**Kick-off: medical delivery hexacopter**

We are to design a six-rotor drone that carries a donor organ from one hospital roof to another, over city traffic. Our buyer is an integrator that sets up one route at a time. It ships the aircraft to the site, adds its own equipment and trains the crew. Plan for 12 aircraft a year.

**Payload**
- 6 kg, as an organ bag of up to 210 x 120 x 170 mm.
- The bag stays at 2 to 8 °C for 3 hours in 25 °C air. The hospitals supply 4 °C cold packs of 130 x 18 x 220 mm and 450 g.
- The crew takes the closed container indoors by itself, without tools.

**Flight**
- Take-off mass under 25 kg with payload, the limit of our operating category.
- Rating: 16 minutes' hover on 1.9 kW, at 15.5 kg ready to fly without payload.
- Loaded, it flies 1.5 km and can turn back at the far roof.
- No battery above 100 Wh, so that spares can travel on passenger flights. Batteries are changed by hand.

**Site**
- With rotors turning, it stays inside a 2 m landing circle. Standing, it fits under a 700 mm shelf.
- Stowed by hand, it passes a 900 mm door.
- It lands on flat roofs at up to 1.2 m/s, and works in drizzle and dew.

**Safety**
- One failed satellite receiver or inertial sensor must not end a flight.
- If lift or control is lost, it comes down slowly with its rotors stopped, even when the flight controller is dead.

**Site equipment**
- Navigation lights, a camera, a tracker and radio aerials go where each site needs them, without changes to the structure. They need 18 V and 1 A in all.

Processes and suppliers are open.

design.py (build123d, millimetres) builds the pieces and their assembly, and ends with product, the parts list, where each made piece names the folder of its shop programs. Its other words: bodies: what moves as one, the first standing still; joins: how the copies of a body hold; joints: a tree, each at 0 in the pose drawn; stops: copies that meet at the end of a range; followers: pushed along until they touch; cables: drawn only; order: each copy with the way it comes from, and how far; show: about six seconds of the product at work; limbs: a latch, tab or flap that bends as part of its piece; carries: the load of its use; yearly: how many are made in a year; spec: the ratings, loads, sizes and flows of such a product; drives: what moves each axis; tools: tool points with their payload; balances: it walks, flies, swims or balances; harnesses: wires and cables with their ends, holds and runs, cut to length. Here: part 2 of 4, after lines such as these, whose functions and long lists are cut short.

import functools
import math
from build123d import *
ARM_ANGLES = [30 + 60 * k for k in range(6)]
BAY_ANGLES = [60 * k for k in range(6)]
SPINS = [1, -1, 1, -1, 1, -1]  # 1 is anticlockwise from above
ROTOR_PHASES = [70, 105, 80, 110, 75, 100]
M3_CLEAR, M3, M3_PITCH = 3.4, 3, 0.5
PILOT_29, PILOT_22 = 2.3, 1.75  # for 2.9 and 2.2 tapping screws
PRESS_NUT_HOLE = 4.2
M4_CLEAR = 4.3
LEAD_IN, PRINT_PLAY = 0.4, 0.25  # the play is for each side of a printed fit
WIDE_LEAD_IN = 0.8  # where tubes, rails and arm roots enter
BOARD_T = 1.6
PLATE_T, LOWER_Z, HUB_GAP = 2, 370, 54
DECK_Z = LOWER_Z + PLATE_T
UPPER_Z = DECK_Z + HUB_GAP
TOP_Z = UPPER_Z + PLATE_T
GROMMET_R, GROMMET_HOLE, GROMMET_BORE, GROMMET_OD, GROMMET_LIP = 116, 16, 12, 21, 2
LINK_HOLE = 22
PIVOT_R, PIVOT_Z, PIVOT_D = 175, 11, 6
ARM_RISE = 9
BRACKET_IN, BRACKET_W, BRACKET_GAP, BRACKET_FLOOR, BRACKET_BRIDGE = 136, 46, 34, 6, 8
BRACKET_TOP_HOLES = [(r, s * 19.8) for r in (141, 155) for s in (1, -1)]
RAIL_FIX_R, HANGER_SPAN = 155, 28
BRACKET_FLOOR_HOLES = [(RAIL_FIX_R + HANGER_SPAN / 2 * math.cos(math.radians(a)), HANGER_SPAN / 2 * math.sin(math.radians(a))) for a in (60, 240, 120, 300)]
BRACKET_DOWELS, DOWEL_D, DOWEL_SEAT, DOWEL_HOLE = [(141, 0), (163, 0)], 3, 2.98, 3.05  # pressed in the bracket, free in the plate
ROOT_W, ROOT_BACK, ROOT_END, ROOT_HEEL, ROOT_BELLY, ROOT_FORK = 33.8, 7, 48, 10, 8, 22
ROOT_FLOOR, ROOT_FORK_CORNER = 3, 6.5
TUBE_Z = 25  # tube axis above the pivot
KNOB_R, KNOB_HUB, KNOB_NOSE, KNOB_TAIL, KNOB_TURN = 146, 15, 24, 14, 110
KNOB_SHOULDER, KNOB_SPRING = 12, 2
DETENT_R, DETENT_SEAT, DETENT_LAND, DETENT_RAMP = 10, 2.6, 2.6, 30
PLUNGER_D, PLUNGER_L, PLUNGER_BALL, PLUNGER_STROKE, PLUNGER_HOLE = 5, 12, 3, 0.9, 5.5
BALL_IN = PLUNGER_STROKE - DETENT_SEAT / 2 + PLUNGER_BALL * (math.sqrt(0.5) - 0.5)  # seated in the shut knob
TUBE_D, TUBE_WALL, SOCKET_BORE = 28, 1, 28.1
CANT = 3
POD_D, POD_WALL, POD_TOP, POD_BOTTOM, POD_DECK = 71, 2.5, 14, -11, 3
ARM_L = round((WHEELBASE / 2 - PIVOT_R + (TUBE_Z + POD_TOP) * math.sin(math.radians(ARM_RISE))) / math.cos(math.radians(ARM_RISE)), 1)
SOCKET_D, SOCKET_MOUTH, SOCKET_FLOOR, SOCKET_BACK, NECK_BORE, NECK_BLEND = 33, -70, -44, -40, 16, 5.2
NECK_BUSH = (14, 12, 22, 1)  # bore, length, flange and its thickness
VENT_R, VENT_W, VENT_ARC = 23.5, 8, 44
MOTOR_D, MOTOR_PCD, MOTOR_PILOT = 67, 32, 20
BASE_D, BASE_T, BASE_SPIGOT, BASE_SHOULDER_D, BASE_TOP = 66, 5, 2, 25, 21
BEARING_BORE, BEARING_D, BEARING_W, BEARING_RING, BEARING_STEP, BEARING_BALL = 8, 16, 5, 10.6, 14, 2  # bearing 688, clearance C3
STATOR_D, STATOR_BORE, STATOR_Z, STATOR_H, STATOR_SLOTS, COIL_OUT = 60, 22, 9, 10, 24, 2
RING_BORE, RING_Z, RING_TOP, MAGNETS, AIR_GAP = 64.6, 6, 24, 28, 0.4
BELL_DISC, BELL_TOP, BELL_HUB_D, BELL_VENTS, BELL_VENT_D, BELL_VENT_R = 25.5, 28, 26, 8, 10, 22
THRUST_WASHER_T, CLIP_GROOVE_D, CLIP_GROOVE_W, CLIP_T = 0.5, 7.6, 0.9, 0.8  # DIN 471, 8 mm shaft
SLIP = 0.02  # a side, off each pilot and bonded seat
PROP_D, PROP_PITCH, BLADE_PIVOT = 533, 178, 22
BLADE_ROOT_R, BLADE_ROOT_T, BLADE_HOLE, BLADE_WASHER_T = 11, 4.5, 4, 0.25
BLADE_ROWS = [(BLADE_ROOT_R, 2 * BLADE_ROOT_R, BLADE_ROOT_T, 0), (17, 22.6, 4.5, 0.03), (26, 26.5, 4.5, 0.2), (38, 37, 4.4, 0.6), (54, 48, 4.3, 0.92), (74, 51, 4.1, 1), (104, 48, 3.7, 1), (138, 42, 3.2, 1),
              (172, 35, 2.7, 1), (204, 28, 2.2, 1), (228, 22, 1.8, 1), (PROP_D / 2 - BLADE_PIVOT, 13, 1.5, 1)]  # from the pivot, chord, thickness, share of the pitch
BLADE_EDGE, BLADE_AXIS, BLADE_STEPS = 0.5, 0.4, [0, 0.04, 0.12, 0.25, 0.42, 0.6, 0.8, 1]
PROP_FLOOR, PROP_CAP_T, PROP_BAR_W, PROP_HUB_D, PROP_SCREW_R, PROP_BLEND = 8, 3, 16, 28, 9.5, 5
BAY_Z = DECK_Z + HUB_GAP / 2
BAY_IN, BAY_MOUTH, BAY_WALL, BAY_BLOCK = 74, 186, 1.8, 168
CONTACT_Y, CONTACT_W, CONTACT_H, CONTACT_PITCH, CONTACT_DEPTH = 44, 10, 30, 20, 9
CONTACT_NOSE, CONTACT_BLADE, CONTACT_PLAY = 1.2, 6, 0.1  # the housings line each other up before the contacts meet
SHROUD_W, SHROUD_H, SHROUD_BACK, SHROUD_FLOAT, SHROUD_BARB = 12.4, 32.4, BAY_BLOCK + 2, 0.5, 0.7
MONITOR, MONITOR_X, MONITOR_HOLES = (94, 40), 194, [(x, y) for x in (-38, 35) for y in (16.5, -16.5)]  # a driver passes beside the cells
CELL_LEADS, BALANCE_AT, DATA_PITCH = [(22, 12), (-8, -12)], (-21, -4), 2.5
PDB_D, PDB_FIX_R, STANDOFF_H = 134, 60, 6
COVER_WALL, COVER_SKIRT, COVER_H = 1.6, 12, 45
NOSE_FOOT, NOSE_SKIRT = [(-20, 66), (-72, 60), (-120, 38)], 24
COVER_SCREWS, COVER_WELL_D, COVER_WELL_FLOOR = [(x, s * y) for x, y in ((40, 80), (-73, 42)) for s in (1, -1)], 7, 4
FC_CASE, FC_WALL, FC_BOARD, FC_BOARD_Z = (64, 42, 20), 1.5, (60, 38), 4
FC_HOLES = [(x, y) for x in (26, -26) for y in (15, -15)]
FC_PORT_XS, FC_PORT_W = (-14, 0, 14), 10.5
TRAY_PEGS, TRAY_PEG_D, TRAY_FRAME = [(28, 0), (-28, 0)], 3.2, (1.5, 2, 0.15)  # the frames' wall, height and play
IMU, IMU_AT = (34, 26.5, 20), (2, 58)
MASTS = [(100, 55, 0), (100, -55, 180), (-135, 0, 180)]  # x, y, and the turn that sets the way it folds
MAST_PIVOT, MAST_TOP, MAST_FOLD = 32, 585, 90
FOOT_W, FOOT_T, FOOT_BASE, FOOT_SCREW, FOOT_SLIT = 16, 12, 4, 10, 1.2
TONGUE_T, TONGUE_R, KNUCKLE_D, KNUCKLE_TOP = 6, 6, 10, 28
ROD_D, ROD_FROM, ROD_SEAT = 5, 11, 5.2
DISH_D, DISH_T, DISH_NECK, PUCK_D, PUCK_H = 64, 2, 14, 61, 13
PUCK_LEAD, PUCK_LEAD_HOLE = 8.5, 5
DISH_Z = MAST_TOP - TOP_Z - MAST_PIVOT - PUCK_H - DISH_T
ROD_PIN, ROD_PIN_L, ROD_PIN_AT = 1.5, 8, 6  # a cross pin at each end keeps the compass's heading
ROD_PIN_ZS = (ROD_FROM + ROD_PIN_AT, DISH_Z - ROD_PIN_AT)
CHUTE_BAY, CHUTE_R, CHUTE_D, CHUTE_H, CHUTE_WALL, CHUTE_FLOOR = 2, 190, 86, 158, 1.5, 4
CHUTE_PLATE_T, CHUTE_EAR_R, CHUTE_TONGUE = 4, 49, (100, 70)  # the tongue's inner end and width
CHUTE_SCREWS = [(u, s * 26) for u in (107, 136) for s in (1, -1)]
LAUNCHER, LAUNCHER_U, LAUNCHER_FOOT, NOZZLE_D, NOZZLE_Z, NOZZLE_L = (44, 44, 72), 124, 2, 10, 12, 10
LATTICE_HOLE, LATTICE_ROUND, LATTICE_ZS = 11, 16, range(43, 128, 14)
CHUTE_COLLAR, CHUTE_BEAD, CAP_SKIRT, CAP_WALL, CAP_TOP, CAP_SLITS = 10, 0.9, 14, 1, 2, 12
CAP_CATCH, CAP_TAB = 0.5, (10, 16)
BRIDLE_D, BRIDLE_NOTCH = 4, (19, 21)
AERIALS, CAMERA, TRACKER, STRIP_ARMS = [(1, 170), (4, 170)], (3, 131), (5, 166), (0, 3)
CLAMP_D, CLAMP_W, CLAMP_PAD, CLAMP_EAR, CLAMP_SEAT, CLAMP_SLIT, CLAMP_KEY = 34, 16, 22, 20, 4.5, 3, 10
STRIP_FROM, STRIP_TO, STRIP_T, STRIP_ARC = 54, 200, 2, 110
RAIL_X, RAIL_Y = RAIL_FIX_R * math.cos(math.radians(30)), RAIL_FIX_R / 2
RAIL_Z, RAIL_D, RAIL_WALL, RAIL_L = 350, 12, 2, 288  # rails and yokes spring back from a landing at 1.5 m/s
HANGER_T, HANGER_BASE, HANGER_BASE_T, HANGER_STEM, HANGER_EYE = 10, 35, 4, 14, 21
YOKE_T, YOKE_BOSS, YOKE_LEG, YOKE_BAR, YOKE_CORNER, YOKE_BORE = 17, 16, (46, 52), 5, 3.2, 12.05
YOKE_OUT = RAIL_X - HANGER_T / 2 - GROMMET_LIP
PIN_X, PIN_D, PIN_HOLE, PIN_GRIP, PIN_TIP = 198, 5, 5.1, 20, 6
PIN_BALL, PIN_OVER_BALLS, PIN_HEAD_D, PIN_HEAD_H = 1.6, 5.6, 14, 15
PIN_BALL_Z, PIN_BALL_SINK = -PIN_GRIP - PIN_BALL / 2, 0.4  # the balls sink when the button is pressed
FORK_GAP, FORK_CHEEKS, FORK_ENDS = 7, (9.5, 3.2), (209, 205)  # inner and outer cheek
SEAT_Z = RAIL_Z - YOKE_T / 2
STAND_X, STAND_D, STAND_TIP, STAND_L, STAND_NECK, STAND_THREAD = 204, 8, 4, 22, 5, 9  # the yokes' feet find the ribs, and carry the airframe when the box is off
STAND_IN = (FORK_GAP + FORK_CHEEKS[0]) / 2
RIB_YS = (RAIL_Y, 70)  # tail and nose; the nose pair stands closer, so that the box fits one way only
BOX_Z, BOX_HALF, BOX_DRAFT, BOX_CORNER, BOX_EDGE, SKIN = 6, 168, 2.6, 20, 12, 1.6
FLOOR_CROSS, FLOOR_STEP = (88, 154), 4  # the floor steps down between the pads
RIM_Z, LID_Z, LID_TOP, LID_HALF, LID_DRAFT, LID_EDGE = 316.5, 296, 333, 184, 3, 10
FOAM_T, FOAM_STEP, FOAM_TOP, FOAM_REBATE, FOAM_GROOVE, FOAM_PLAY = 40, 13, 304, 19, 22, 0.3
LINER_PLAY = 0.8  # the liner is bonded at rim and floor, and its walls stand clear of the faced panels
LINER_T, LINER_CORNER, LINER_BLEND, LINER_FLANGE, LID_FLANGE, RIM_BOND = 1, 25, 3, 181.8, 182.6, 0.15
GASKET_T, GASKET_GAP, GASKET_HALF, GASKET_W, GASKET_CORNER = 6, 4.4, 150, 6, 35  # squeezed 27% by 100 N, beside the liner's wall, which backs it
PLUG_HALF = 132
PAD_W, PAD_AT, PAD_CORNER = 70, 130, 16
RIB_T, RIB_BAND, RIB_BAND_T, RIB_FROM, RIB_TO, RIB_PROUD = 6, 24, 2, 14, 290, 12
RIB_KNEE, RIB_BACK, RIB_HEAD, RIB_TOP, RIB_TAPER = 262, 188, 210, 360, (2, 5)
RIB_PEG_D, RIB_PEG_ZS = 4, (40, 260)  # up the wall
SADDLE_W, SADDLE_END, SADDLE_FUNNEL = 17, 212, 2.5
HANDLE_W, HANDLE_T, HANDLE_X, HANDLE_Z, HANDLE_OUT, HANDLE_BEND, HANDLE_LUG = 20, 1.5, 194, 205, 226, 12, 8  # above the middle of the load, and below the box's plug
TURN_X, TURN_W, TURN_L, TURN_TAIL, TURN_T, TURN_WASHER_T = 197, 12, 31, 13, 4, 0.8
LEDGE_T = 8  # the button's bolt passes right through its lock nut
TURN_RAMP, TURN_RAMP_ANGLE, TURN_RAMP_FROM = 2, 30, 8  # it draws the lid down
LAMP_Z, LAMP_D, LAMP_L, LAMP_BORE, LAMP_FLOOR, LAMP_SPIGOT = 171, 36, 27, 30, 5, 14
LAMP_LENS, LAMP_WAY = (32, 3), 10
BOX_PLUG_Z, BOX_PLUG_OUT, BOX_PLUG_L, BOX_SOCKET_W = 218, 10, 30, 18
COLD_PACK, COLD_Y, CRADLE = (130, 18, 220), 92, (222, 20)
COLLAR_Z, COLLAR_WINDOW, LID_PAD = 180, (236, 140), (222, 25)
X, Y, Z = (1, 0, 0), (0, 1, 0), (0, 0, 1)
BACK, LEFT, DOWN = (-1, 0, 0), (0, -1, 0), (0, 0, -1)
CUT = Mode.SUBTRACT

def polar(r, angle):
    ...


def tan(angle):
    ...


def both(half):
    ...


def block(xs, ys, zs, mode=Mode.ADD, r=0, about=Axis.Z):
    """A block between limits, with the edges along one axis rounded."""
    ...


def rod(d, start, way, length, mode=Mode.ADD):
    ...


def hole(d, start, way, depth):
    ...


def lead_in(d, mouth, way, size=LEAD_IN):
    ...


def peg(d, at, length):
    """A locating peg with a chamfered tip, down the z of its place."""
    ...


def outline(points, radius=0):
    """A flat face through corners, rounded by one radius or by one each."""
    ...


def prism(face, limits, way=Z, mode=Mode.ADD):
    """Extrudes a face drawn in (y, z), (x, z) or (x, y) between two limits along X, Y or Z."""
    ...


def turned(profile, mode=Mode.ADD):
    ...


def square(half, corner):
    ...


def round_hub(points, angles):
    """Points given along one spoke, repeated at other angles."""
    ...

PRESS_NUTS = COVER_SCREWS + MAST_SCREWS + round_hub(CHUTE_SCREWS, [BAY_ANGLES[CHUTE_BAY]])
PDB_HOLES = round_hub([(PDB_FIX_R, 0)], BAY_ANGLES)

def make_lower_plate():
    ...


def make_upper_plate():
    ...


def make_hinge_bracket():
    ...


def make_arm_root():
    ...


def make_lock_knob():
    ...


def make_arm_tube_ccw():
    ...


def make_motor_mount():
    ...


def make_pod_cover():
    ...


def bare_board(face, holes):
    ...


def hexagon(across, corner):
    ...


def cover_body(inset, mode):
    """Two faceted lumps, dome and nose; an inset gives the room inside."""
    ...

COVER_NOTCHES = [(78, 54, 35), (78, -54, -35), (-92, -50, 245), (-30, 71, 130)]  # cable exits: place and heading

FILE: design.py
def make_top_cover():
    with BuildPart() as cover:
        cover_body(0, Mode.ADD)
        with BuildPart(mode=CUT):
            cover_body(COVER_WALL, Mode.ADD)
            for at in COVER_SCREWS:
                hole(COVER_WELL_D + 2 * COVER_WALL, (*at, -COVER_WALL), Z, COVER_H)
        for at in COVER_SCREWS:
            hole(M3_CLEAR, (*at, 0), Z, COVER_H)
            hole(COVER_WELL_D, (*at, COVER_WELL_FLOOR), Z, COVER_H)
        for y in range(-15, 16, 5):
            block((70, 86), (y - 1.2, y + 1.2), (COVER_SKIRT, COVER_H), CUT)  # rear vent
        for y in range(-25, 26, 5):
            block((NOSE_FOOT[-1][0] - 1, NOSE_FOOT[-1][0] + 3), (y - 1.2, y + 1.2), (4, NOSE_SKIRT - 4), CUT)  # nose vent
        for x in range(-69, -48, 5):
            for s in (1, -1):
                block((x - 1.2, x + 1.2), (s * 56, s * 66), (4, NOSE_SKIRT - 4), CUT)  # side vents
        with Locations(*[Location((x, y, 0), a) for x, y, a in COVER_NOTCHES]):
            Box(10, 9, 16, mode=CUT)
    return cover.part


def make_flight_controller():
    return bare_board(RectangleRounded(*FC_BOARD, 2).face(), {2.4: FC_HOLES})


def controller_shell(zs, room):
    length, width, _ = FC_CASE
    block(both(length / 2), both(width / 2), zs, r=4)
    block(both(length / 2 - FC_WALL), both(width / 2 - FC_WALL), room, CUT, 4 - FC_WALL)


def make_controller_tray():
    """Two pegs line it up with the nose, and a frame on each side lines up an inertial unit."""
    wall, high, play = TRAY_FRAME
    with BuildPart() as tray:
        with BuildSketch():
            Rectangle(10, 2 * IMU_AT[1])
            with Locations(*[(IMU_AT[0], y) for y in both(IMU_AT[1])]):
                for grow, mode in ((play + wall, Mode.ADD), (play, CUT)):
                    RectangleRounded(IMU[0] + 2 * grow, IMU[1] + 2 * grow, 3 + grow, mode=mode)
        extrude(amount=high)
        controller_shell((0, FC_BOARD_Z + BOARD_T), (FC_WALL, FC_CASE[2]))
        for at in TRAY_PEGS:
            peg(TRAY_PEG_D, Location((*at, 0)), PLATE_T)
        hole(LINK_HOLE, (0, 0, 0), Z, FC_WALL)
        for at in FC_HOLES:
            rod(7, (*at, 0), Z, FC_BOARD_Z)
            hole(2.5, (*at, 0), Z, FC_BOARD_Z)
            hole(4.8, (*at, 0), Z, FC_BOARD_Z / 2)
    return tray.part


def make_controller_lid():
    low, (length, width, top) = FC_BOARD_Z + BOARD_T, FC_CASE
    with BuildPart() as lid:
        controller_shell((low, top), (low, top - FC_WALL))
        chamfer(lid.edges().group_by(Axis.Z)[-1], 1)
        for x in FC_PORT_XS:
            block((x - FC_PORT_W / 2, x + FC_PORT_W / 2), both(width), (low, low + 5.5), CUT)
        block(both(length), both(FC_PORT_W / 2), (low, low + 5.5), CUT)
        for at in FC_HOLES:
            rod(5, (*at, low), Z, top - low - 1)
            hole(PILOT_22, (*at, low), Z, 8)
    return lid.part


def make_mast_foot():
    with BuildPart() as foot:
        block(both(FOOT_W / 2), both(FOOT_SCREW + 4), (0, FOOT_BASE), r=6)
        block(both(FOOT_W / 2), both(FOOT_T / 2), (0, MAST_PIVOT))
        rod(FOOT_T, (-FOOT_W / 2, 0, MAST_PIVOT), X, FOOT_W)
        block(both(TONGUE_T / 2), both(FOOT_T), (MAST_PIVOT - TONGUE_R, MAST_PIVOT + FOOT_T), CUT)
        block(both(TONGUE_T / 2), both(FOOT_T), (FOOT_BASE + 2, MAST_PIVOT - TONGUE_R - 4), CUT, 2, Axis.Y)
        block(both(FOOT_SLIT / 2), both(FOOT_T), (MAST_PIVOT / 2, MAST_PIVOT), CUT)  # lets the cheeks close on the tongue
        hole(M3_CLEAR, (-FOOT_W / 2, 0, MAST_PIVOT), X, FOOT_W)
        hole(4, (-FOOT_W / 2, 0, MAST_PIVOT), X, 4)  # for the M3 insert
        for y in both(FOOT_SCREW):
            hole(M3_CLEAR, (0, y, 0), Z, FOOT_BASE)
    return foot.part


def make_mast_knuckle():
    with BuildPart() as knuckle:
        rod(2 * TONGUE_R, (-TONGUE_T / 2, 0, 0), X, TONGUE_T)
        block(both(TONGUE_T / 2), (-TONGUE_R, 0), (-TONGUE_R, 0))  # the heel that stops it upright
        block(both(TONGUE_T / 2), both(TONGUE_R), (0, ROD_FROM))
        rod(KNUCKLE_D, (0, 0, ROD_FROM - 3), Z, KNUCKLE_TOP - ROD_FROM + 3)
        chamfer(knuckle.edges().sort_by(Axis.Z)[-1], 1)
        hole(ROD_SEAT, (0, 0, ROD_FROM), Z, KNUCKLE_TOP)
        lead_in(ROD_SEAT, (0, 0, KNUCKLE_TOP), DOWN)
        hole(ROD_PIN, (-KNUCKLE_D, 0, ROD_PIN_ZS[0]), X, 2 * KNUCKLE_D)
        hole(3.3, (-TONGUE_T, 0, 0), X, 2 * TONGUE_T)
    return knuckle.part


def make_mast_rod():
    with BuildPart() as mast:
        rod(ROD_D, (0, 0, ROD_FROM), Z, DISH_Z - ROD_FROM)
        for z in ROD_PIN_ZS:
            hole(ROD_PIN, (-ROD_D, 0, z), X, 2 * ROD_D)
    return mast.part


def make_mast_dish():
    r, seat, bore = DISH_D / 2, PUCK_D / 2 + 0.15, ROD_SEAT / 2
    with BuildPart() as dish:
        turned([(0, 0), (bore, 0), (bore, -DISH_NECK), (4, -DISH_NECK), (5, -3), (8, 0), (r - 1, 0), (r, 1), (r, DISH_T + 4), (seat, DISH_T + 4), (seat, DISH_T), (0, DISH_T)])
        lead_in(ROD_SEAT, (0, 0, -DISH_NECK), Z)
        hole(ROD_PIN, (-KNUCKLE_D, 0, -ROD_PIN_AT), X, 2 * KNUCKLE_D)
        with PolarLocations(20, 6):
            Cylinder(7, 4 * DISH_T, mode=CUT)
        for s in (1, -1):  # the lead's plug passes a large hole, and the lead slides in
            block((s * (PUCK_LEAD - PUCK_LEAD_HOLE / 2), s * 20), both(PUCK_LEAD_HOLE / 2), (-DISH_NECK, DISH_T), CUT, 2)
    return dish.part


# ---- Parachute

CHUTE_EARS = [polar(CHUTE_EAR_R, a) for a in (0, 120, 240)]


def make_parachute_bracket():
    """The launcher's recoil of 700 N bends its tongue with 165 MPa."""
    with BuildPart() as bracket:
        with BuildSketch() as plan:
            with Locations((CHUTE_R, 0)):
                Circle(CHUTE_D / 2)
                with PolarLocations(CHUTE_EAR_R - 10, 3):
                    SlotCenterToCenter(20, 12)
            with Locations((CHUTE_TONGUE[0], 0)):
                RectangleRounded(CHUTE_R - CHUTE_TONGUE[0], CHUTE_TONGUE[1], 6, align=(Align.MIN, Align.CENTER))
            with Locations((CHUTE_R, 0)):
                Circle(CHUTE_D / 2 - 16, mode=CUT)
        extrude(amount=CHUTE_PLATE_T)
        for at in CHUTE_SCREWS:
            hole(M3_CLEAR, (*at, 0), Z, CHUTE_PLATE_T)
        for x, y in CHUTE_EARS:
            hole(M3, (CHUTE_R + x, y, 0), Z, CHUTE_PLATE_T)
    return bracket.part


def make_parachute_canister():
    r, inner, collar = CHUTE_D / 2, CHUTE_D / 2 - CHUTE_WALL, CHUTE_H - CHUTE_COLLAR
    with BuildPart() as canister:
        turned([(0, 0), (r, 0), (r, collar - CHUTE_BEAD), (r + CHUTE_BEAD, collar), (r + CHUTE_BEAD, CHUTE_H - 3), (r, CHUTE_H), (inner, CHUTE_H), (inner, CHUTE_FLOOR), (0, CHUTE_FLOOR)])
        with BuildSketch():
            with PolarLocations(CHUTE_EAR_R - 6, 3):
                SlotCenterToCenter(12, 11)
        extrude(amount=CHUTE_FLOOR)
        for at in CHUTE_EARS:
            hole(M3_CLEAR, (*at, 0), Z, CHUTE_FLOOR)
        hole(NOZZLE_D + 2 * PRINT_PLAY, (0, 0, NOZZLE_Z), X, -CHUTE_D)
        with BuildPart(mode=Mode.PRIVATE) as cell:
            prism(Rot(0, 0, 30) * hexagon(LATTICE_HOLE, 0), both(2 * CHUTE_WALL), X)
        for row, z in enumerate(LATTICE_ZS):
            with Locations((0, 0, z)), PolarLocations(inner, LATTICE_ROUND, (row + 1) * 180 / LATTICE_ROUND):
                add(cell.part, mode=CUT)
        block((-CHUTE_D, 0), both(BRIDLE_NOTCH[0] / 2), (CHUTE_H - BRIDLE_NOTCH[1], CHUTE_H), CUT)
    return canister.part


def make_parachute_cap():
    """Its barbs have a slope of 45 degrees, so that about 75 N from the launcher, or a thumb under its tab, takes it off."""
    bead = CHUTE_D / 2 + CHUTE_BEAD
    barb, bore, low = bead - CAP_CATCH, bead + PRINT_PLAY, -CHUTE_COLLAR - CAP_CATCH - PRINT_PLAY
    r = bore + CAP_WALL
    with BuildPart() as cap:
        turned([(0, 0), (bore, 0), (bore, -CHUTE_COLLAR), (barb, low), (barb, low - 1), (bore, -CAP_SKIRT), (r, -CAP_SKIRT), (r, CAP_TOP - CAP_WALL), (bore, CAP_TOP), (0, CAP_TOP)])
        with Locations((0, 0, -CAP_SKIRT / 2)), PolarLocations(bore, CAP_SLITS):
            Box(6, 1.5, CAP_SKIRT, mode=CUT)
        block((0, r + CAP_TAB[0]), both(CAP_TAB[1] / 2), (0, CAP_TOP), r=5)
    return cap.part


# ---- Box mount

def hanger_side():
    top = LOWER_Z - RAIL_Z
    with BuildSketch() as side:
        Circle(HANGER_EYE / 2)
        Rectangle(HANGER_STEM, top, align=(Align.CENTER, Align.MIN))
        with Locations((0, top)):
            Rectangle(HANGER_BASE, HANGER_BASE_T, align=(Align.CENTER, Align.MAX))
        fillet([v for v in side.vertices() if abs(abs(v.X) - HANGER_STEM / 2) < 0.01], 3.2)
    return side.face()


def make_rail_hanger():
    with BuildPart() as hanger:
        prism(hanger_side(), both(HANGER_T / 2), X)
        hole(GROMMET_HOLE, (-HANGER_T, 0, 0), X, 2 * HANGER_T)
        for y in both(HANGER_SPAN / 2):
            hole(M3_CLEAR, (0, y, 0), Z, LOWER_Z - RAIL_Z)
    return hanger.part


YOKE_SCREW_X = YOKE_OUT - YOKE_BOSS / 2
BAR_X = RIB_BACK - FORK_GAP


def make_rail():
    with BuildPart() as rail:
        rod(RAIL_D, (-RAIL_L / 2, 0, 0), X, RAIL_L)
        hole(RAIL_D - 2 * RAIL_WALL, (-RAIL_L / 2, 0, 0), X, RAIL_L)
        for x in both(YOKE_SCREW_X):
            hole(M3_CLEAR, (x, 0, -RAIL_D), Z, 2 * RAIL_D)
    return rail.part


def yoke_plan(rib):
    """From the rails inward, past the folded arms and the hangers' screws, then out to a fork round each rib."""
    (inner, outer), (thick, thin), (long, short) = YOKE_LEG, FORK_CHEEKS, FORK_ENDS
    back, side, gap = YOKE_OUT - YOKE_BOSS, RAIL_Y + YOKE_T / 2, FORK_GAP / 2
    half = [(BAR_X + YOKE_BAR, rib - gap - thick, 5), (long, rib - gap - thick, 2), (long, rib - gap, 2), (RIB_BACK - gap, rib - gap, YOKE_CORNER), (RIB_BACK - gap, rib + gap, YOKE_CORNER),
            (short, rib + gap, 1), (short, rib + gap + thin, 1), (BAR_X, rib + gap + thin, 6), (BAR_X, rib - gap, 5), (BAR_X - 10, outer, 5), (YOKE_OUT, outer, 5), (YOKE_OUT, side, 1),
            (back, side, 1), (back, inner + 12, 5), (back + 12, inner, 5), (BAR_X, inner, 5)]
    corners = half + [(x, -y, r) for x, y, r in reversed(half)]
    return outline([(x, y) for x, y, _ in corners], [r for *_, r in corners])


def yoke(rib):
    with BuildPart() as part:
        prism(yoke_plan(rib), both(YOKE_T / 2))
        for s in (1, -1):
            mouth = (PIN_X, s * (rib - FORK_GAP / 2 - FORK_CHEEKS[0]), 0)
            hole(YOKE_BORE, (YOKE_OUT, s * RAIL_Y, 0), X, -YOKE_BOSS)
            lead_in(YOKE_BORE, (YOKE_OUT - YOKE_BOSS, s * RAIL_Y, 0), X, WIDE_LEAD_IN)
            hole(PIN_HOLE, mouth, Y, s * PIN_GRIP)
            lead_in(PIN_HOLE, mouth, (0, s, 0), WIDE_LEAD_IN)
            for x, y in ((YOKE_SCREW_X, RAIL_Y), (STAND_X, rib - STAND_IN)):
                hole(M3_CLEAR, (x, s * y, -YOKE_T), Z, 2 * YOKE_T)
    return part.part


def make_yoke():
    return yoke(RIB_YS[0])


def make_nose_yoke():
    return yoke(RIB_YS[1])


def make_yoke_foot():
    r, tip = STAND_D / 2, STAND_TIP / 2
    with BuildPart() as foot:
        turned([(0, -STAND_L), (tip - LEAD_IN, -STAND_L), (tip, LEAD_IN - STAND_L), (r, -STAND_NECK), (r, 0), (0, 0)])
        hole(M3, (0, 0, 0), Z, -STAND_THREAD)
        hole(M3 - M3_PITCH, (0, 0, 0), Z, -STAND_THREAD - 1.5)
    return foot.part


# ---- Box

def wall_at(z):
    return BOX_HALF + (z - BOX_Z) * tan(BOX_DRAFT)


WALL = Pos(BOX_HALF, 0, BOX_Z) * Rot(0, BOX_DRAFT, 0)  # x out of the rear wall, z up it
LAMP_AT, BOX_PLUG_AT = (WALL * Pos(0, 0, z - BOX_Z) * Rot(0, 90, 0) for z in (LAMP_Z, BOX_PLUG_Z))
LINER_Z = BOX_Z + SKIN + FOAM_T
LINER_IN = SKIN + FOAM_T + LINER_PLAY
RIB_PEGS = [WALL * Pos(0, 0, z) * Rot(0, 90, 0) for z in RIB_PEG_ZS]
RIB_PEG_HOLES = [Rot(0, 0, turn) * Pos(0, y, 0) * at for turn, rib in zip((0, 180), RIB_YS) for y in both(rib) for at in RIB_PEGS]
LID_LINER_Z = RIM_Z + LINER_T + GASKET_GAP
PLUG_Z = LID_TOP - SKIN - FOAM_T - LINER_T


def pan(half, floor, rim, draft, corner, edge, inset=0, flange=0):
    """A drafted square pan as a solid, from its floor to its rim; with a flange, it blends into a slab of that half width beyond the rim."""
    way = math.copysign(1, rim - floor)
    low, high = floor + way * inset, rim + way * inset
    size = lambda z: half + abs(z - floor) * tan(draft) - inset
    with BuildPart() as body:
        ConvexPolyhedron([(x, y, z) for z in (low, high) for x in both(size(z)) for y in both(size(z))])
        fillet([e for e in body.edges() if abs(e.center().Z - (low + high) / 2) < 1], corner - inset)
        fillet([e for e in body.edges() if abs(e.center().Z - low) < 0.01], edge - inset)
        if flange:
            block(both(flange), both(flange), (high, high + 20))
            fillet([e for e in body.edges() if abs(e.center().Z - high) < 0.01 and max(abs(e.center().X), abs(e.center().Y)) < flange - 1], LINER_BLEND + inset)
    return body.part


def floor_cross(inset):
    near, far = (half - inset for half in FLOOR_CROSS)
    return outline(round_hub([(far, -near), (far, near), (near, near)], (0, 90, 180, 270)), [16 - inset, 16 - inset, 20 + inset] * 4)


def tub_body(inset=0, rim=RIM_Z):
    with BuildPart() as body:
        add(pan(BOX_HALF, BOX_Z, rim, BOX_DRAFT, BOX_CORNER, BOX_EDGE, inset))
        loft([Pos(0, 0, BOX_Z + inset - drop) * floor_cross(inset * tan(22.5) + drop) for drop in (0, FLOOR_STEP)], ruled=True)
    return body.part


def lid_body(inset=0, rim=LID_Z):
    return pan(LID_HALF, LID_TOP, rim, LID_DRAFT, BOX_CORNER + 2, LID_EDGE, inset)


def liner_body(inset=0, flange=200):
    return pan(wall_at(LINER_Z) - LINER_IN, LINER_Z, RIM_Z, BOX_DRAFT, LINER_CORNER, BOX_EDGE, inset, flange)


def lid_liner_body(inset=0, flange=200):
    return pan(PLUG_HALF, PLUG_Z, LID_LINER_Z, 5, LINER_CORNER, 5, inset, flange)


def make_tub():
    with BuildPart() as tub:
        add(tub_body(rim=RIM_Z - RIM_BOND))
        add(tub_body(SKIN), mode=CUT)
        with Locations(LAMP_AT, BOX_PLUG_AT):
            Cylinder(LAMP_SPIGOT / 2 + 0.1, 6 * SKIN, mode=CUT)
        with Locations(*RIB_PEG_HOLES):
            Cylinder(RIB_PEG_D / 2 + 0.1, 6 * SKIN, mode=CUT)
    return tub.part


def make_lid():
    with BuildPart() as lid:
        add(lid_body())
        add(lid_body(SKIN), mode=CUT)
    return lid.part


def flange_plan(half):
    return square(half, BOX_CORNER + 0.5)


def liner(body, flange):
    with BuildPart() as skin:
        add(body())
        add(body(LINER_T, 210), mode=CUT)
        prism(flange_plan(flange), (0, LID_TOP), mode=Mode.INTERSECT)
    return skin.part


def make_liner():
    return liner(liner_body, LINER_FLANGE)


def make_lid_liner():
    return liner(lid_liner_body, LID_FLANGE)


def stepped_foam(*steps):
    with BuildPart() as panel:
        for half, corner, zs in steps:
            prism(square(half, corner), zs)
    return panel.part


FLOOR_FOAM = [(BOX_HALF - BOX_EDGE, BOX_EDGE, (0, FOAM_STEP - 2)), (BOX_HALF - SKIN - FOAM_T, 2, (FOAM_STEP - 2, FOAM_T))]
LID_FOAM_STEP = LID_LINER_Z - PLUG_Z
LID_FOAM = [(LID_HALF - LID_EDGE - 1, BOX_CORNER, (LID_FOAM_STEP, FOAM_T)), (PLUG_HALF - 5, LINER_CORNER, (0, LID_FOAM_STEP))]


def make_floor_foam():
    with BuildPart() as panel:
        add(stepped_foam(*FLOOR_FOAM))
        prism(floor_cross(FLOOR_STEP + SKIN), (-FLOOR_STEP, 0))
    return panel.part


def make_lid_foam():
    return stepped_foam(*LID_FOAM)


def foam_side(inset):
    half = lambda z: wall_at(BOX_Z + z) - SKIN - inset
    return outline([(s * half(z), z) for s, z in ((-1, FOAM_STEP), (1, FOAM_STEP), (1, FOAM_TOP), (-1, FOAM_TOP))])


def make_side_foam():
    with BuildPart() as panel:
        prism(foam_side(FOAM_PLAY), (-SKIN - FOAM_T, -SKIN - FOAM_REBATE), X)
        prism(foam_side(FOAM_REBATE), (-SKIN - FOAM_REBATE, -SKIN), X)  # rebated for the tub's round corners
    return panel.part


def foam_groove():
    with BuildSketch() as groove:
        with Locations((0, (LAMP_Z + BOX_PLUG_Z) / 2 - BOX_Z)):
            SlotCenterToCenter(BOX_PLUG_Z - LAMP_Z, FOAM_GROOVE, rotation=90)
    return groove.face()


def make_end_foam():
    with BuildPart() as panel:
        prism(foam_side(FOAM_T + FOAM_PLAY), (-SKIN - FOAM_T, -SKIN), X)
        prism(foam_groove(), (-SKIN - FOAM_GROOVE, -SKIN), X, CUT)  # for the lamp's wires
    return panel.part


TURN_Y = RIB_T / 2 + TURN_TAIL + 2 * PRINT_PLAY


def make_rib():
    """The lid's button turns on a ledge toward +y; toward -y, the yoke rests on a saddle with its pin hole in line."""
    on_wall = lambda z, proud=0: (wall_at(z) + proud, z)
    face, ledge, (taper, taper_h), stand = RIB_T / 2, TURN_Y + TURN_W / 2, RIB_TAPER, (STAND_X, -STAND_IN, SEAT_Z)
    with BuildPart() as rib:
        prism(outline([(-face, SEAT_Z), (-SADDLE_W, SEAT_Z), (-SADDLE_W, LID_TOP), (-face, LID_TOP - 26)]), (RIB_BACK, SADDLE_END), X)
        hole(STAND_D + 2 * PRINT_PLAY, stand, Z, -2 * STAND_L)
        lead_in(STAND_D + 2 * PRINT_PLAY, stand, DOWN, SADDLE_FUNNEL)
        prism(outline([on_wall(RIB_FROM), on_wall(RIB_FROM - 4, RIB_PROUD), on_wall(RIB_KNEE, RIB_PROUD), (RIB_HEAD, LID_Z + 6), (RIB_HEAD, RIB_TOP), (RIB_BACK, RIB_TOP),
                       (RIB_BACK, RIB_TO + 3), on_wall(RIB_TO)], [0, 6, 40, 15, 9, 9, 2, 0]), both(face), Y)
        for s in (1, -1):
            prism(outline([(s * face, RIB_TOP - taper_h), (s * face, RIB_TOP), (s * (face - taper), RIB_TOP)]), (RIB_BACK, RIB_HEAD), X, CUT)  # leads the fork on
        prism(outline([on_wall(RIB_FROM + 4), on_wall(RIB_FROM + 4, RIB_BAND_T), on_wall(RIB_TO, RIB_BAND_T), on_wall(RIB_TO)]), both(RIB_BAND / 2), Y)
        for at in RIB_PEGS:
            peg(RIB_PEG_D, at * Pos(0, 0, 1), 1 + SKIN - 0.1)
        prism(outline([(face, LID_TOP), (ledge, LID_TOP), (ledge, LID_TOP - LEDGE_T), (ledge - TURN_W, LID_TOP - LEDGE_T), (face, LID_TOP - 26)]), (RIB_BACK, RIB_HEAD), X)
        block((RIB_BACK, TURN_X - TURN_W / 2), (0, ledge - TURN_W), (LID_TOP, LID_TOP + TURN_T))  # stops the button, shut and open
        hole(PIN_D + 2 * PRINT_PLAY, (PIN_X, -face, RAIL_Z), Y, RIB_T)
        hole(M4_CLEAR, (TURN_X, TURN_Y, LID_TOP), Z, -LEDGE_T)
        block((wall_at(HANDLE_Z) + 2 * RIB_BAND_T, HANDLE_X + HANDLE_LUG), both(face), (HANDLE_Z - HANDLE_LUG, HANDLE_Z + HANDLE_LUG), r=6, about=Axis.Y)  # the handle's lug
        hole(M3_CLEAR, (HANDLE_X, -face, HANDLE_Z), Y, RIB_T)
    return rib.part


def make_mirrored_rib():
    with BuildPart() as rib:
        add(make_rib())
        mirror(about=Plane.XZ, mode=Mode.REPLACE)
    return rib.part


def make_lid_button():
    run = TURN_RAMP / tan(TURN_RAMP_ANGLE)
    with BuildPart() as button:
        with BuildSketch(), Locations(((TURN_TAIL - TURN_L) / 2, 0)):
            SlotOverall(TURN_L + TURN_TAIL, TURN_W)  # the tail bears on the rib's ledge against the gasket's push
        extrude(amount=TURN_T)
        hole(M4_CLEAR, (0, 0, 0), Z, TURN_T)
        for y in both(TURN_W / 2):
            prism(outline([(y - run, 0), (y + run, 0), (y, TURN_RAMP)]), (-TURN_L, -TURN_RAMP_FROM), X, CUT)
            add(Solid.make_cone(run, 0, TURN_RAMP, Plane((-TURN_RAMP_FROM, y, 0))), mode=CUT)
    return button.part


def flat(half, corner, thickness, window=None):
    with BuildPart() as sheet:
        prism(square(half, corner), (0, thickness))
        if window:
            prism(square(*window), (0, thickness), mode=CUT)
    return sheet.part


def make_foot_pad():
    return flat(PAD_W / 2, PAD_CORNER, BOX_Z)


def make_gasket():
    return flat(GASKET_HALF, GASKET_CORNER, GASKET_T, (GASKET_HALF - GASKET_W, GASKET_CORNER - GASKET_W))


def cold_pack_slots():
    for y in both(COLD_Y):
        block(both(COLD_PACK[0] / 2), (y - COLD_PACK[1] / 2, y + COLD_PACK[1] / 2), (0, CRADLE[1]), CUT, 5)


def make_cradle():
    with BuildPart() as cradle:
        add(flat(CRADLE[0] / 2, BOX_CORNER, CRADLE[1], (60, BOX_CORNER)))
        cold_pack_slots()
    return cradle.part


def make_collar():
    """Holds the cold packs' tops and the organ's bag off the walls."""
    with BuildPart() as collar:
        add(flat(round(wall_at(COLLAR_Z + CRADLE[1] / 2) - LINER_IN - LINER_T), LINER_CORNER - LINER_T, CRADLE[1]))
        block(*(both(size / 2) for size in COLLAR_WINDOW), (0, CRADLE[1]), CUT, BOX_CORNER)
        cold_pack_slots()
    return collar.part


def make_lid_pad():
    """Presses on the cold packs and the organ's bag."""
    return flat(LID_PAD[0] / 2, BOX_CORNER, LID_PAD[1])


def make_lamp_housing():
    r, spigot, seat = LAMP_D / 2, LAMP_SPIGOT / 2, LAMP_L - LAMP_LENS[1]
    with BuildPart() as housing:
        turned([(LAMP_WAY / 2, -4), (spigot - LEAD_IN, -4), (spigot, LEAD_IN - 4), (spigot, 0), (r, 0), (r, LAMP_L - 0.8), (r - 0.8, LAMP_L), (LAMP_LENS[0] / 2, LAMP_L), (LAMP_LENS[0] / 2, seat),
                (LAMP_BORE / 2, seat), (LAMP_BORE / 2, LAMP_FLOOR), (LAMP_WAY / 2, LAMP_FLOOR)])
    return housing.part


# ---- Bought parts

def hex_socket(across, top, depth):
    prism(outline([polar(across / math.sqrt(3), a) for a in BAY_ANGLES]), (top - depth, top), mode=CUT)


@functools.cache
def make_button_screw(length):  # ISO 7380 M3
    with BuildPart() as screw:
        turned([(0, -length), (M3 / 2, -length), (M3 / 2, 0), (2.85, 0), (2.6, 0.66), (1.3, 1.65), (0, 1.65)])
        hex_socket(2, 1.65, 1)
    return screw.part


@functools.cache
def make_cap_screw(length):  # ISO 4762 M3
    with BuildPart() as screw:
        turned([(0, -length), (M3 / 2, -length), (M3 / 2, 0), (2.75, 0), (2.75, 3), (0, 3)])
        hex_socket(2.5, 3, 1.6)
    return screw.part


@functools.cache
def make_tapping_screw(d, length):
    with BuildPart() as screw:
        turned([(0, -length), (0.1 * d, -length), (d / 2, 0.8 * d - length), (d / 2, 0), (0.95 * d, 0), (0.95 * d, 0.48 * d), (0.62 * d, 0.83 * d), (0, 0.83 * d)])
    return screw.part


@functools.cache
def make_shoulder_screw(d, length):
    thread, reach, head, high, key = {4: (3, 7, 7, 3, 2), 6: (5, 9.5, 10, 4.5, 3)}[d]
    with BuildPart() as screw:
        turned([(0, -reach), (thread / 2, -reach), (thread / 2, 0), (d / 2 - 0.02, 0), (d / 2 - 0.02, length), (head / 2, length), (head / 2, length + high), (0, length + high)])
        hex_socket(key, length + high, high / 2)
    return screw.part


def make_thumb_screw():  # DIN 464 M3 x 16
    with BuildPart() as screw:
        turned([(0, -16), (M3 / 2, -16), (M3 / 2, 0), (3, 0), (3, 5), (6, 5), (6, 7.5), (0, 7.5)])
    return screw.part


@functools.cache
def make_ring(bore, d, height):
    with BuildPart() as ring:
        turned([(bore / 2, 0), (d / 2, 0), (d / 2, height), (bore / 2, height)])
    return ring.part


def make_insert():
    with BuildPart() as insert:
        turned([(M3 / 2, -4), (2, -4), (2, 0), (M3 / 2, 0)])
    return insert.part


def make_press_nut():
    with BuildPart() as nut:
        turned([(M3 / 2, -0.9), (PRESS_NUT_HOLE / 2, -0.9), (PRESS_NUT_HOLE / 2, 0), (3.15, 0), (3.15, 1.5), (M3 / 2, 1.5)])
    return nut.part


def make_rivet(grip):
    with BuildPart() as rivet:
        turned([(0, -grip - 3), (1.5, -grip - 3), (2.15, -grip - 1.2), (2.15, -grip - 0.2), (1.5, -grip - 0.1), (1.5, 0), (3.15, 0), (3.15, 0.45), (0.9, 1.3), (0.9, 0.4), (0, 0.4)])
    return rivet.part


@functools.cache
def make_grommet(panel, bore=GROMMET_BORE):
    r, groove, lip = GROMMET_OD / 2, GROMMET_HOLE / 2, GROMMET_LIP
    with BuildPart() as grommet:
        turned([(bore / 2, -lip), (r, -lip), (r, 0), (groove, 0), (groove, panel), (r, panel), (r, panel + lip), (bore / 2, panel + lip)])
    return grommet.part


def make_circlip():
    inner = CLIP_GROOVE_D / 2
    with BuildPart() as clip:
        rod(2 * inner + 2.4, (0, 0.3, 0), Z, CLIP_T)
        block(both(3.3), (-6.4, -2), (0, CLIP_T), r=1)
        hole(2 * inner, (0, 0, 0), Z, CLIP_T)
        block(both(0.9), (-7, 0), (0, CLIP_T), CUT)
        for x in both(2.1):
            hole(1.2, (x, -5.2, 0), Z, CLIP_T)
    return clip.part


def make_stator():
    middle = STATOR_Z + STATOR_H / 2
    with BuildPart() as stator:
        rod(STATOR_D, (0, 0, STATOR_Z), Z, STATOR_H)
        hole(STATOR_BORE, (0, 0, STATOR_Z), Z, STATOR_H)
        with Locations((0, 0, middle)):
            with PolarLocations(VENT_R, STATOR_SLOTS):
                Box(9, 4.2, STATOR_H + 2 * COIL_OUT)  # coils
            with PolarLocations(STATOR_D / 2 - 4, STATOR_SLOTS, 180 / STATOR_SLOTS):
                Box(10, 0.9, STATOR_H, mode=CUT)
    return stator.part


def make_magnet_ring():
    with BuildPart() as ring:
        turned([(RING_BORE / 2, RING_Z), (MOTOR_D / 2, RING_Z), (MOTOR_D / 2, RING_TOP), (RING_BORE / 2, RING_TOP)])
        with Locations((0, 0, STATOR_Z + STATOR_H / 2)), PolarLocations(STATOR_D / 2 + AIR_GAP + 1, MAGNETS):
            Box(2, 5.5, STATOR_H + 1)
    return ring.part


def blade_lines(row, spin):
    """Along one chord, from the leading edge: points of the camber line, each with half the thickness there."""
    x, chord, thick, share = row
    slope = share * PROP_PITCH / (2 * math.pi * (x + BLADE_PIVOT))
    axis = 0.5 - (0.5 - BLADE_AXIS) * share
    points, edge = [], BLADE_EDGE + (thick - BLADE_EDGE) * (1 - share) ** 3
    for t in BLADE_STEPS:
        y = (axis - t) * chord
        swell = math.sin(math.pi * t ** 0.62)
        points.append((Vector(x, spin * y, y * slope + 0.14 * share * chord * t * (1 - t)), Vector(0, 0, edge + (thick - edge) * swell) / 2))
    return points


def blade_section(row, spin):
    upper, lower = ([p + half * side for p, half in blade_lines(row, spin)] for side in (1, -1))
    return Wire([Edge.make_spline(upper, parameters=BLADE_STEPS), Edge.make_line(upper[-1], lower[-1]), Edge.make_spline(lower, parameters=BLADE_STEPS), Edge.make_line(lower[0], upper[0])])


def blade(spin):
    with BuildPart() as part:
        with BuildSketch():
            Circle(BLADE_ROOT_R)
            Rectangle(BLADE_ROOT_R, 2 * BLADE_ROOT_R, align=(Align.MIN, Align.CENTER))
        extrude(amount=BLADE_ROOT_T / 2, both=True)
        add(Solid.make_loft([blade_section(row, spin) for row in BLADE_ROWS]))
        hole(BLADE_HOLE, (0, 0, -BLADE_ROOT_T), Z, 2 * BLADE_ROOT_T)
    return part.part


def make_propeller_blade_ccw():
    return blade(1)


def make_propeller_blade_cw():
    return blade(-1)


def contact_blades(xs, mode):
    for z in both(CONTACT_PITCH / 2):
        block(xs, both(0.5), (z - 3, z + 3), mode)
    for z in (-DATA_PITCH, 0, DATA_PITCH):
        rod(1, (xs[0], 0, z), X, xs[1] - xs[0], mode)


def make_pack_plug():
    """The pack's side is live, so its contacts lie deep in slots."""
    nose = BAY_MOUTH - CONTACT_DEPTH
    with BuildPart() as plug:
        block((nose, MONITOR_X), both(CONTACT_W / 2), both(CONTACT_H / 2))
        chamfer(plug.edges().group_by(Axis.X)[0], CONTACT_NOSE)
        contact_blades((nose, BAY_MOUTH), CUT)
    return plug.part

def make_bay_socket():
    """Blades in a shroud, which floats in the bay on two snap arms."""
    nose, arm, catch = BAY_MOUTH - CONTACT_DEPTH, CONTACT_W / 2 - SHROUD_FLOAT, BAY_BLOCK - 0.1
    with BuildPart() as socket:
        block((SHROUD_BACK, BAY_MOUTH - 0.3), both(SHROUD_W / 2), both(SHROUD_H / 2))
        block((nose - 0.3, BAY_MOUTH), both(CONTACT_W / 2 + CONTACT_PLAY), both(CONTACT_H / 2 + CONTACT_PLAY), CUT)
        chamfer(socket.faces().sort_by(Axis.X)[-1].inner_wires()[0].edges(), LEAD_IN)
        contact_blades((nose - 0.3, nose + CONTACT_BLADE), Mode.ADD)
        for s in (1, -1):
            block((SHROUD_BACK, nose - 1.5), (s * (arm - 2), s * SHROUD_W), both(4), CUT)
            prism(outline([(x, s * y) for x, y in ((nose - 1.5, arm - 0.8), (nose - 1.5, arm), (catch, arm), (catch, CONTACT_W / 2 + SHROUD_BARB), (catch - 2.5, arm), (catch - 2.5, arm - 0.8))]), both(3))
    return socket.part


def make_unit(size, corner=3):
    """A cased unit, standing on z = 0."""
    with BuildPart() as unit:
        block(both(size[0] / 2), both(size[1] / 2), (0, size[2]), r=corner)
        chamfer(unit.edges().group_by(Axis.Z)[-1], 1)
    return unit.part


def make_dowel():  # ISO 2338
    with BuildPart() as dowel:
        rod(DOWEL_D, (0, 0, 0), Z, PLATE_T + BRACKET_FLOOR)
        chamfer(dowel.edges().filter_by(GeomType.CIRCLE), 0.3)
    return dowel.part


def make_plunger():
    r = PLUNGER_BALL / 2
    lip = 0.12 * r
    mouth = math.sqrt(r ** 2 - (r - PLUNGER_STROKE - lip) ** 2) + 0.02
    with BuildPart() as body:
        rod(PLUNGER_D, (0, 0, -PLUNGER_L), Z, PLUNGER_L)
        chamfer(body.edges().filter_by(GeomType.CIRCLE), LEAD_IN)
        hole(2 * mouth, (0, 0, 0), Z, -lip)  # rolled in, keeps the ball
        hole(PLUNGER_BALL + 0.1, (0, 0, -lip), Z, -0.6 * PLUNGER_L)
        block(both(PLUNGER_D), both(0.4), (-PLUNGER_L, 0.9 - PLUNGER_L), CUT)
    return body.part


def make_plunger_ball():
    with BuildPart() as ball, Locations((0, 0, PLUNGER_STROKE - PLUNGER_BALL / 2)):
        Sphere(PLUNGER_BALL / 2)
    return ball.part


def make_spring_pin():  # ISO 8752
    wall, taper, slot = 0.3, 0.35, 0.18
    with BuildPart() as pin:
        rod(ROD_PIN, (0, 0, -ROD_PIN_L), Z, ROD_PIN_L)
        chamfer(pin.edges().filter_by(GeomType.CIRCLE), taper, wall / 2)
        hole(ROD_PIN - 2 * wall, (0, 0, 0), Z, -ROD_PIN_L)
        block(both(slot / 2), (-ROD_PIN, 0), (-ROD_PIN_L, 0), CUT)
    return pin.part


def ball_row(grow, mode):
    with Locations((0, 0, BEARING_W / 2)):
        Torus((BEARING_BORE + BEARING_D) / 4, BEARING_BALL / 2 + grow, mode=mode)


def make_bearing_inner_ring():
    with BuildPart() as ring:
        add(make_ring(BEARING_BORE, BEARING_RING, BEARING_W))
        ball_row(SLIP, CUT)
    return ring.part


def make_bearing_outer_ring():
    with BuildPart() as ring:
        add(make_ring(BEARING_RING + 0.4, BEARING_D, BEARING_W))
        ball_row(0, Mode.ADD)
    return ring.part


def make_launcher():
    """It stands beside the canister, and its nozzle fills the bag under the canopy."""
    with BuildPart() as launcher:
        with Locations((LAUNCHER_U, 0, 0)):
            add(make_unit(LAUNCHER))
        block([LAUNCHER_U + x for x in both(LAUNCHER[0] / 2)], both(CHUTE_TONGUE[1] / 2 - 2), (0, LAUNCHER_FOOT), r=3)
        peg(NOZZLE_D, Pos(LAUNCHER_U + LAUNCHER[0] / 2, 0, NOZZLE_Z) * Rot(0, -90, 0), NOZZLE_L)
        for at in CHUTE_SCREWS:
            hole(M3_CLEAR, (*at, 0), Z, LAUNCHER_FOOT)
    return launcher.part


def make_canopy():
    with BuildPart() as canopy:
        rod(CHUTE_D - 2 * CHUTE_WALL - 0.2, (0, 0, CHUTE_FLOOR), Z, CHUTE_H - CHUTE_FLOOR)
        hole(NOZZLE_D, (-CHUTE_D / 2, 0, NOZZLE_Z), X, NOZZLE_L)
    return canopy.part


def make_receiver():
    with BuildPart() as puck:
        rod(PUCK_D, (0, 0, 0), Z, PUCK_H)
        fillet(puck.edges().sort_by(Axis.Z)[-1], 6)
        peg(PUCK_LEAD_HOLE - 0.2, Pos(-PUCK_LEAD, 0, 0), DISH_T)  # the lead's outlet keys it in the dish
    return puck.part


def clamp_key():
    block(both(CLAMP_KEY / 2), both(CLAMP_KEY / 2), (0, 5))


def make_aerial():
    with BuildPart() as aerial:
        block(both(10), both(4.5), (-60, 0), r=3)
        chamfer(aerial.edges().group_by(Axis.Z)[0], 1.5)
        clamp_key()
    return aerial.part


def make_camera():
    with BuildPart() as camera:
        turned([(0, -43), (5, -43), (7, -41), (14, -41), (18, -37), (18, -30), (14, -27), (7, -27), (7, -12), (0, -12)])
        block(both(16), both(7), (-18, -11), r=2)  # saddle
        hole(TUBE_D, (-TUBE_D, 0, 0), X, 2 * TUBE_D)
    return camera.part


def make_tracker():
    with BuildPart() as tracker:
        block(both(20), both(13), (-12, 0), r=4)
        rod(8, (-12, 0, -12), Z, -14)
        rod(5, (-12, 0, -12), Z, -72)  # whip
        rod(6, (10, 13, -6), Y, 18)  # stub aerial
        clamp_key()
    return tracker.part


def strip_section(grow):
    """The tube with the light strip on its side, grown all round."""
    with BuildSketch() as section:
        Circle(TUBE_D / 2 + STRIP_T + grow)
        add(outline([(0, 0), *(polar(2 * TUBE_D, 180 + s * (STRIP_ARC / 2 + 4 * grow)) for s in (-1, 0, 1))]), mode=Mode.INTERSECT)
        Circle(TUBE_D / 2 + grow)
    return section.face()


def make_light_strip():
    with BuildPart() as strip:
        prism(strip_section(0), (STRIP_FROM, STRIP_TO), X)
        hole(TUBE_D, (0, 0, 0), X, ARM_L)
    return strip.part


def make_strip_tie():
    with BuildPart() as tie:
        prism(strip_section(1), both(1.8), X)
        block(both(2.5), both(2.5), (0, TUBE_D / 2 + 4))
        prism(strip_section(0), both(3), X, CUT)
    return tie.part


def make_tube_tie():
    with BuildPart() as tie:
        rod(TUBE_D + 2, (-1.8, 0, 0), X, 3.6)
        block(both(2.5), both(2.5), (0, TUBE_D / 2 + 4))
        hole(TUBE_D, (-3, 0, 0), X, 6)
    return tie.part


def make_box_pin():
    r, tip, head, top = PIN_D / 2, -PIN_GRIP - PIN_TIP, PIN_HEAD_D / 2, PIN_HEAD_H
    with BuildPart() as pin:
        turned([(0, tip), (r - 0.7, tip), (r, tip + 0.7), (r, 0), (4.5, 0), (4.5, top - 6), (head, top - 3), (head, top), (3, top), (3, top + 3.5), (0, top + 3.5)])
        hole(PIN_BALL + 2 * SLIP, (-PIN_D, 0, PIN_BALL_Z), X, 2 * PIN_D)
    return pin.part


def make_box_pin_ball():
    with BuildPart() as ball:
        Sphere(PIN_BALL / 2)
    return ball.part


def make_lock_nut(d):  # ISO 10511
    across, flats, height = {3: (5.5, 2.4, 4), 4: (7, 3.2, 5)}[d]
    with BuildPart() as nut:
        prism(hexagon(across, 0), (0, flats))
        rod(across - 0.4, (0, 0, 0), Z, height)
        hole(d, (0, 0, 0), Z, height)
    return nut.part


def make_thin_nut():  # ISO 4035 M5
    with BuildPart() as nut:
        prism(hexagon(8, 0), (0, 2.5))
        hole(5, (0, 0, 0), Z, 2.5)
    return nut.part


def make_hexagon_bolt():  # ISO 4017 M4 x 20
    with BuildPart() as bolt:
        prism(hexagon(7, 0), (0, 2.8))
        rod(4, (0, 0, 0), Z, -20)
    return bolt.part


def make_neck_bush():
    bore, length, flange, t = NECK_BUSH
    with BuildPart() as bush:
        turned([(bore / 2, t - length), (NECK_BORE / 2, t - length), (NECK_BORE / 2, 0), (flange / 2, 0), (flange / 2, t), (bore / 2, t)])
    return bush.part


def make_box_socket():
    with BuildPart() as socket:
        rod(LAMP_SPIGOT, (0, 0, -4), Z, 4)
        block(both(BOX_SOCKET_W / 2), both(BOX_SOCKET_W / 2), (0, BOX_PLUG_OUT + 7), r=4)
        hole(8, (-BOX_SOCKET_W / 2, 0, BOX_PLUG_OUT), X, 7.5)  # IEC 61076-2-104, M8
    return socket.part


def make_box_plug():
    with BuildPart() as plug:
        turned([(0, -7), (3.5, -7), (4, -6.5), (4, 0), (5, 0), (5, 18), (2.5, BOX_PLUG_L), (0, BOX_PLUG_L)])
    return plug.part


def handle(rib):
    """Webbing between the inner sides of two ribs, with room for a hand behind it."""
    y, t, start, out = rib - RIB_T / 2, HANDLE_T, HANDLE_X - HANDLE_LUG, HANDLE_OUT
    with BuildPart() as strap:
        prism(outline([(start, y), (start, y - t), (out - t, y - t), (out - t, t - y), (start, t - y), (start, -y), (out, -y), (out, y)],
                      [0, 0, HANDLE_BEND - t, HANDLE_BEND - t, 0, 0, HANDLE_BEND, HANDLE_BEND]), both(HANDLE_W / 2))
        hole(M3_CLEAR, (HANDLE_X, -rib, 0), Y, 2 * rib)
    return strap.part


def make_handle():
    return handle(RIB_YS[0])


def make_nose_handle():
    return handle(RIB_YS[1])


def make_lamp_module():
    with BuildPart() as module:
        turned([(0, 0), (LAMP_BORE / 2 - 1, 0), (LAMP_BORE / 2 - 1, 2), (6, 2), (LAMP_BORE / 2 - 0.5, 18), (LAMP_BORE / 2 - 1.5, 18), (5, 3), (0, 3)])
    return module.part


# ---- Where the pieces stand

WORLD, FLIP = Location(), Rot(180, 0, 0)
TO_X, FROM_X, FROM_Y = Rot(0, 90, 0), Rot(0, -90, 0), Rot(90, 0, 0)  # z turned toward +x, -x, -y
SIX = range(6)
TOP = Pos(0, 0, TOP_Z)
SPOKES = [Rot(0, 0, a) * Pos(0, 0, DECK_Z) for a in ARM_ANGLES]
KNOBS = [at * Pos(KNOB_R, 0, TOP_Z - DECK_Z) for at in SPOKES]
ARMS = [at * Pos(PIVOT_R, 0, PIVOT_Z) * Rot(0, -ARM_RISE, 0) for at in SPOKES]
TUBES = [at * Pos(0, 0, TUBE_Z) for at in ARMS]
PODS = [at * Pos(ARM_L, 0, 0) * Rot(spin * CANT, 0, 0) for at, spin in zip(TUBES, SPINS)]
MOTORS = [at * Pos(0, 0, POD_TOP) for at in PODS]
ROTORS = [at * Rot(0, 0, phase) for at, phase in zip(MOTORS, ROTOR_PHASES)]
BLADE_Z = PROP_FLOOR + BLADE_WASHER_T + BLADE_ROOT_T / 2
BLADES = [at * Rot(0, 0, a) * Pos(BLADE_PIVOT, 0, BELL_TOP + BLADE_Z) for at in ROTORS for a in (0, 180)]
BAYS = [Rot(0, 0, a) * Pos(0, 0, BAY_Z) for a in BAY_ANGLES]
FEET = [TOP * Location((x, y, 0), turn) for x, y, turn in MASTS]
POLES = [at * Pos(0, 0, MAST_PIVOT) for at in FEET]
PUCKS = [TOP * Pos(x, y, MAST_PIVOT + DISH_Z + DISH_T) for x, y, _ in MASTS]
THUMBS = [TOP * Pos(x, y, MAST_PIVOT) * Rot(0, 0, turn) * TO_X for x, y, turn in MASTS]
CHUTE_FOOT = TOP * Rot(0, 0, BAY_ANGLES[CHUTE_BAY])
CHUTE = CHUTE_FOOT * Pos(CHUTE_R, 0, CHUTE_PLATE_T)
CLAMPED = [*AERIALS, TRACKER]
CLAMPS = [TUBES[k] * Pos(x, 0, 0) for k, x in CLAMPED]
HANGERS = [Pos(x, y, RAIL_Z) for x in both(RAIL_X) for y in both(RAIL_Y)]
ENDS, SIDES = [Rot(0, 0, a) for a in (0, 180)], [Rot(0, 0, a) for a in (90, 270)]
CORNERS = [(end * Pos(0, s * rib, 0), s) for end, rib in zip(ENDS, RIB_YS) for s in (1, -1)]
PINS = [at * Pos(PIN_X, -s * (FORK_GAP / 2 + FORK_CHEEKS[0]), RAIL_Z) * Rot(90 * s, 0, 0) for at, s in CORNERS]  # from inside, clear of a falling arm
PIN_BALLS = [at * Rot(0, 0, a) * Pos((PIN_OVER_BALLS - PIN_BALL) / 2, 0, PIN_BALL_Z) for at in PINS for a in (0, 180)]
STANDS = [at * Pos(STAND_X, -s * STAND_IN, SEAT_Z) for at, s in CORNERS]
TURNS = [at * Pos(TURN_X, s * TURN_Y, LID_TOP) for at, s in CORNERS]
HANDLE_FIXES = [at * Pos(HANDLE_X, s * RIB_T / 2, HANDLE_Z) * Rot(-90 * s, 0, 0) for at, s in CORNERS]
BOX_PLUG = BOX_PLUG_AT * Pos(-BOX_SOCKET_W / 2, 0, BOX_PLUG_OUT) * FROM_X
FLOOR_SCREWS = [at for at in round_hub(BRACKET_FLOOR_HOLES, ARM_ANGLES) if abs(abs(at[0]) - RAIL_X) > 0.1]
MONITOR_AT = Plane.YZ.offset(MONITOR_X).location
BEARING_ZS = (0, BASE_TOP - BEARING_W)
ROOT_GRIP, POD_GRIP = ((d - TUBE_D) / 2 + TUBE_WALL for d in (ROOT_W, SOCKET_D))


def placed(piece, frames, *within):
    """Copies in each frame, at each of the places within it."""
    return [frame * at * piece for frame in frames for at in within or [WORLD]]


def spots(places, z, turn=WORLD):
    return [Pos(x, y, z) * turn for x, y in places]


if __name__ == "__main__":
    mount, pod_cover = make_motor_mount(), make_pod_cover()
    assembly = Compound(children=[
        Pos(0, 0, LOWER_Z) * make_lower_plate(),  # Lower plate-1
        Pos(0, 0, UPPER_Z) * make_upper_plate(),  # Upper plate-1
        *placed(make_press_nut(), spots(PRESS_NUTS, UPPER_Z, FLIP)),  # Press nut
        *placed(make_ring(M3, PRESS_NUT_HOLE, STANDOFF_H), spots(PDB_HOLES, DECK_Z, FLIP)),  # Standoff
        *placed(make_grommet(PLATE_T), SPOKES, Pos(GROMMET_R, 0, -PLATE_T)),  # Plate grommet
        *placed(make_hinge_bracket(), SPOKES),  # Hinge bracket
        *placed(make_dowel(), SPOKES, *spots(BRACKET_DOWELS, -PLATE_T)),  # Bracket dowel
        *placed(make_plunger(), KNOBS, Pos(DETENT_R, 0, 0)),  # Lock plunger
        *placed(make_plunger_ball(), KNOBS, Pos(DETENT_R, 0, -BALL_IN)),  # Plunger ball
        *placed(make_button_screw(8), spots(FLOOR_SCREWS, LOWER_Z, FLIP)),  # Lower plate screw
        *placed(make_button_screw(8), SPOKES, *spots(BRACKET_TOP_HOLES, HUB_GAP + PLATE_T)),  # Upper plate screw
        *placed(make_shoulder_screw(6, 40), SPOKES, Pos(PIVOT_R, BRACKET_GAP / 2, PIVOT_Z) * FROM_Y),  # Arm pivot
        *placed(make_thin_nut(), SPOKES, Pos(PIVOT_R, BRACKET_W / 2, PIVOT_Z) * FROM_Y * FLIP),  # Pivot nut
        *placed(make_lock_knob(), KNOBS),  # Lock knob
        *placed(make_ring(7, 10, KNOB_SPRING), KNOBS, Pos(0, 0, KNOB_SHOULDER - PLATE_T - KNOB_SPRING)),  # Knob wave washer
        *placed(make_shoulder_screw(PIVOT_D, KNOB_SHOULDER), KNOBS, Pos(0, 0, -PLATE_T)),  # Knob screw
        *placed(make_arm_root(), ARMS),  # Arm root
        *placed(make_grommet(ROOT_FLOOR, 7), TUBES, Pos(-ROOT_BACK, 0, 0) * TO_X),  # Root grommet
        *placed(make_arm_tube_ccw(), TUBES[0::2]),  # Arm tube CCW
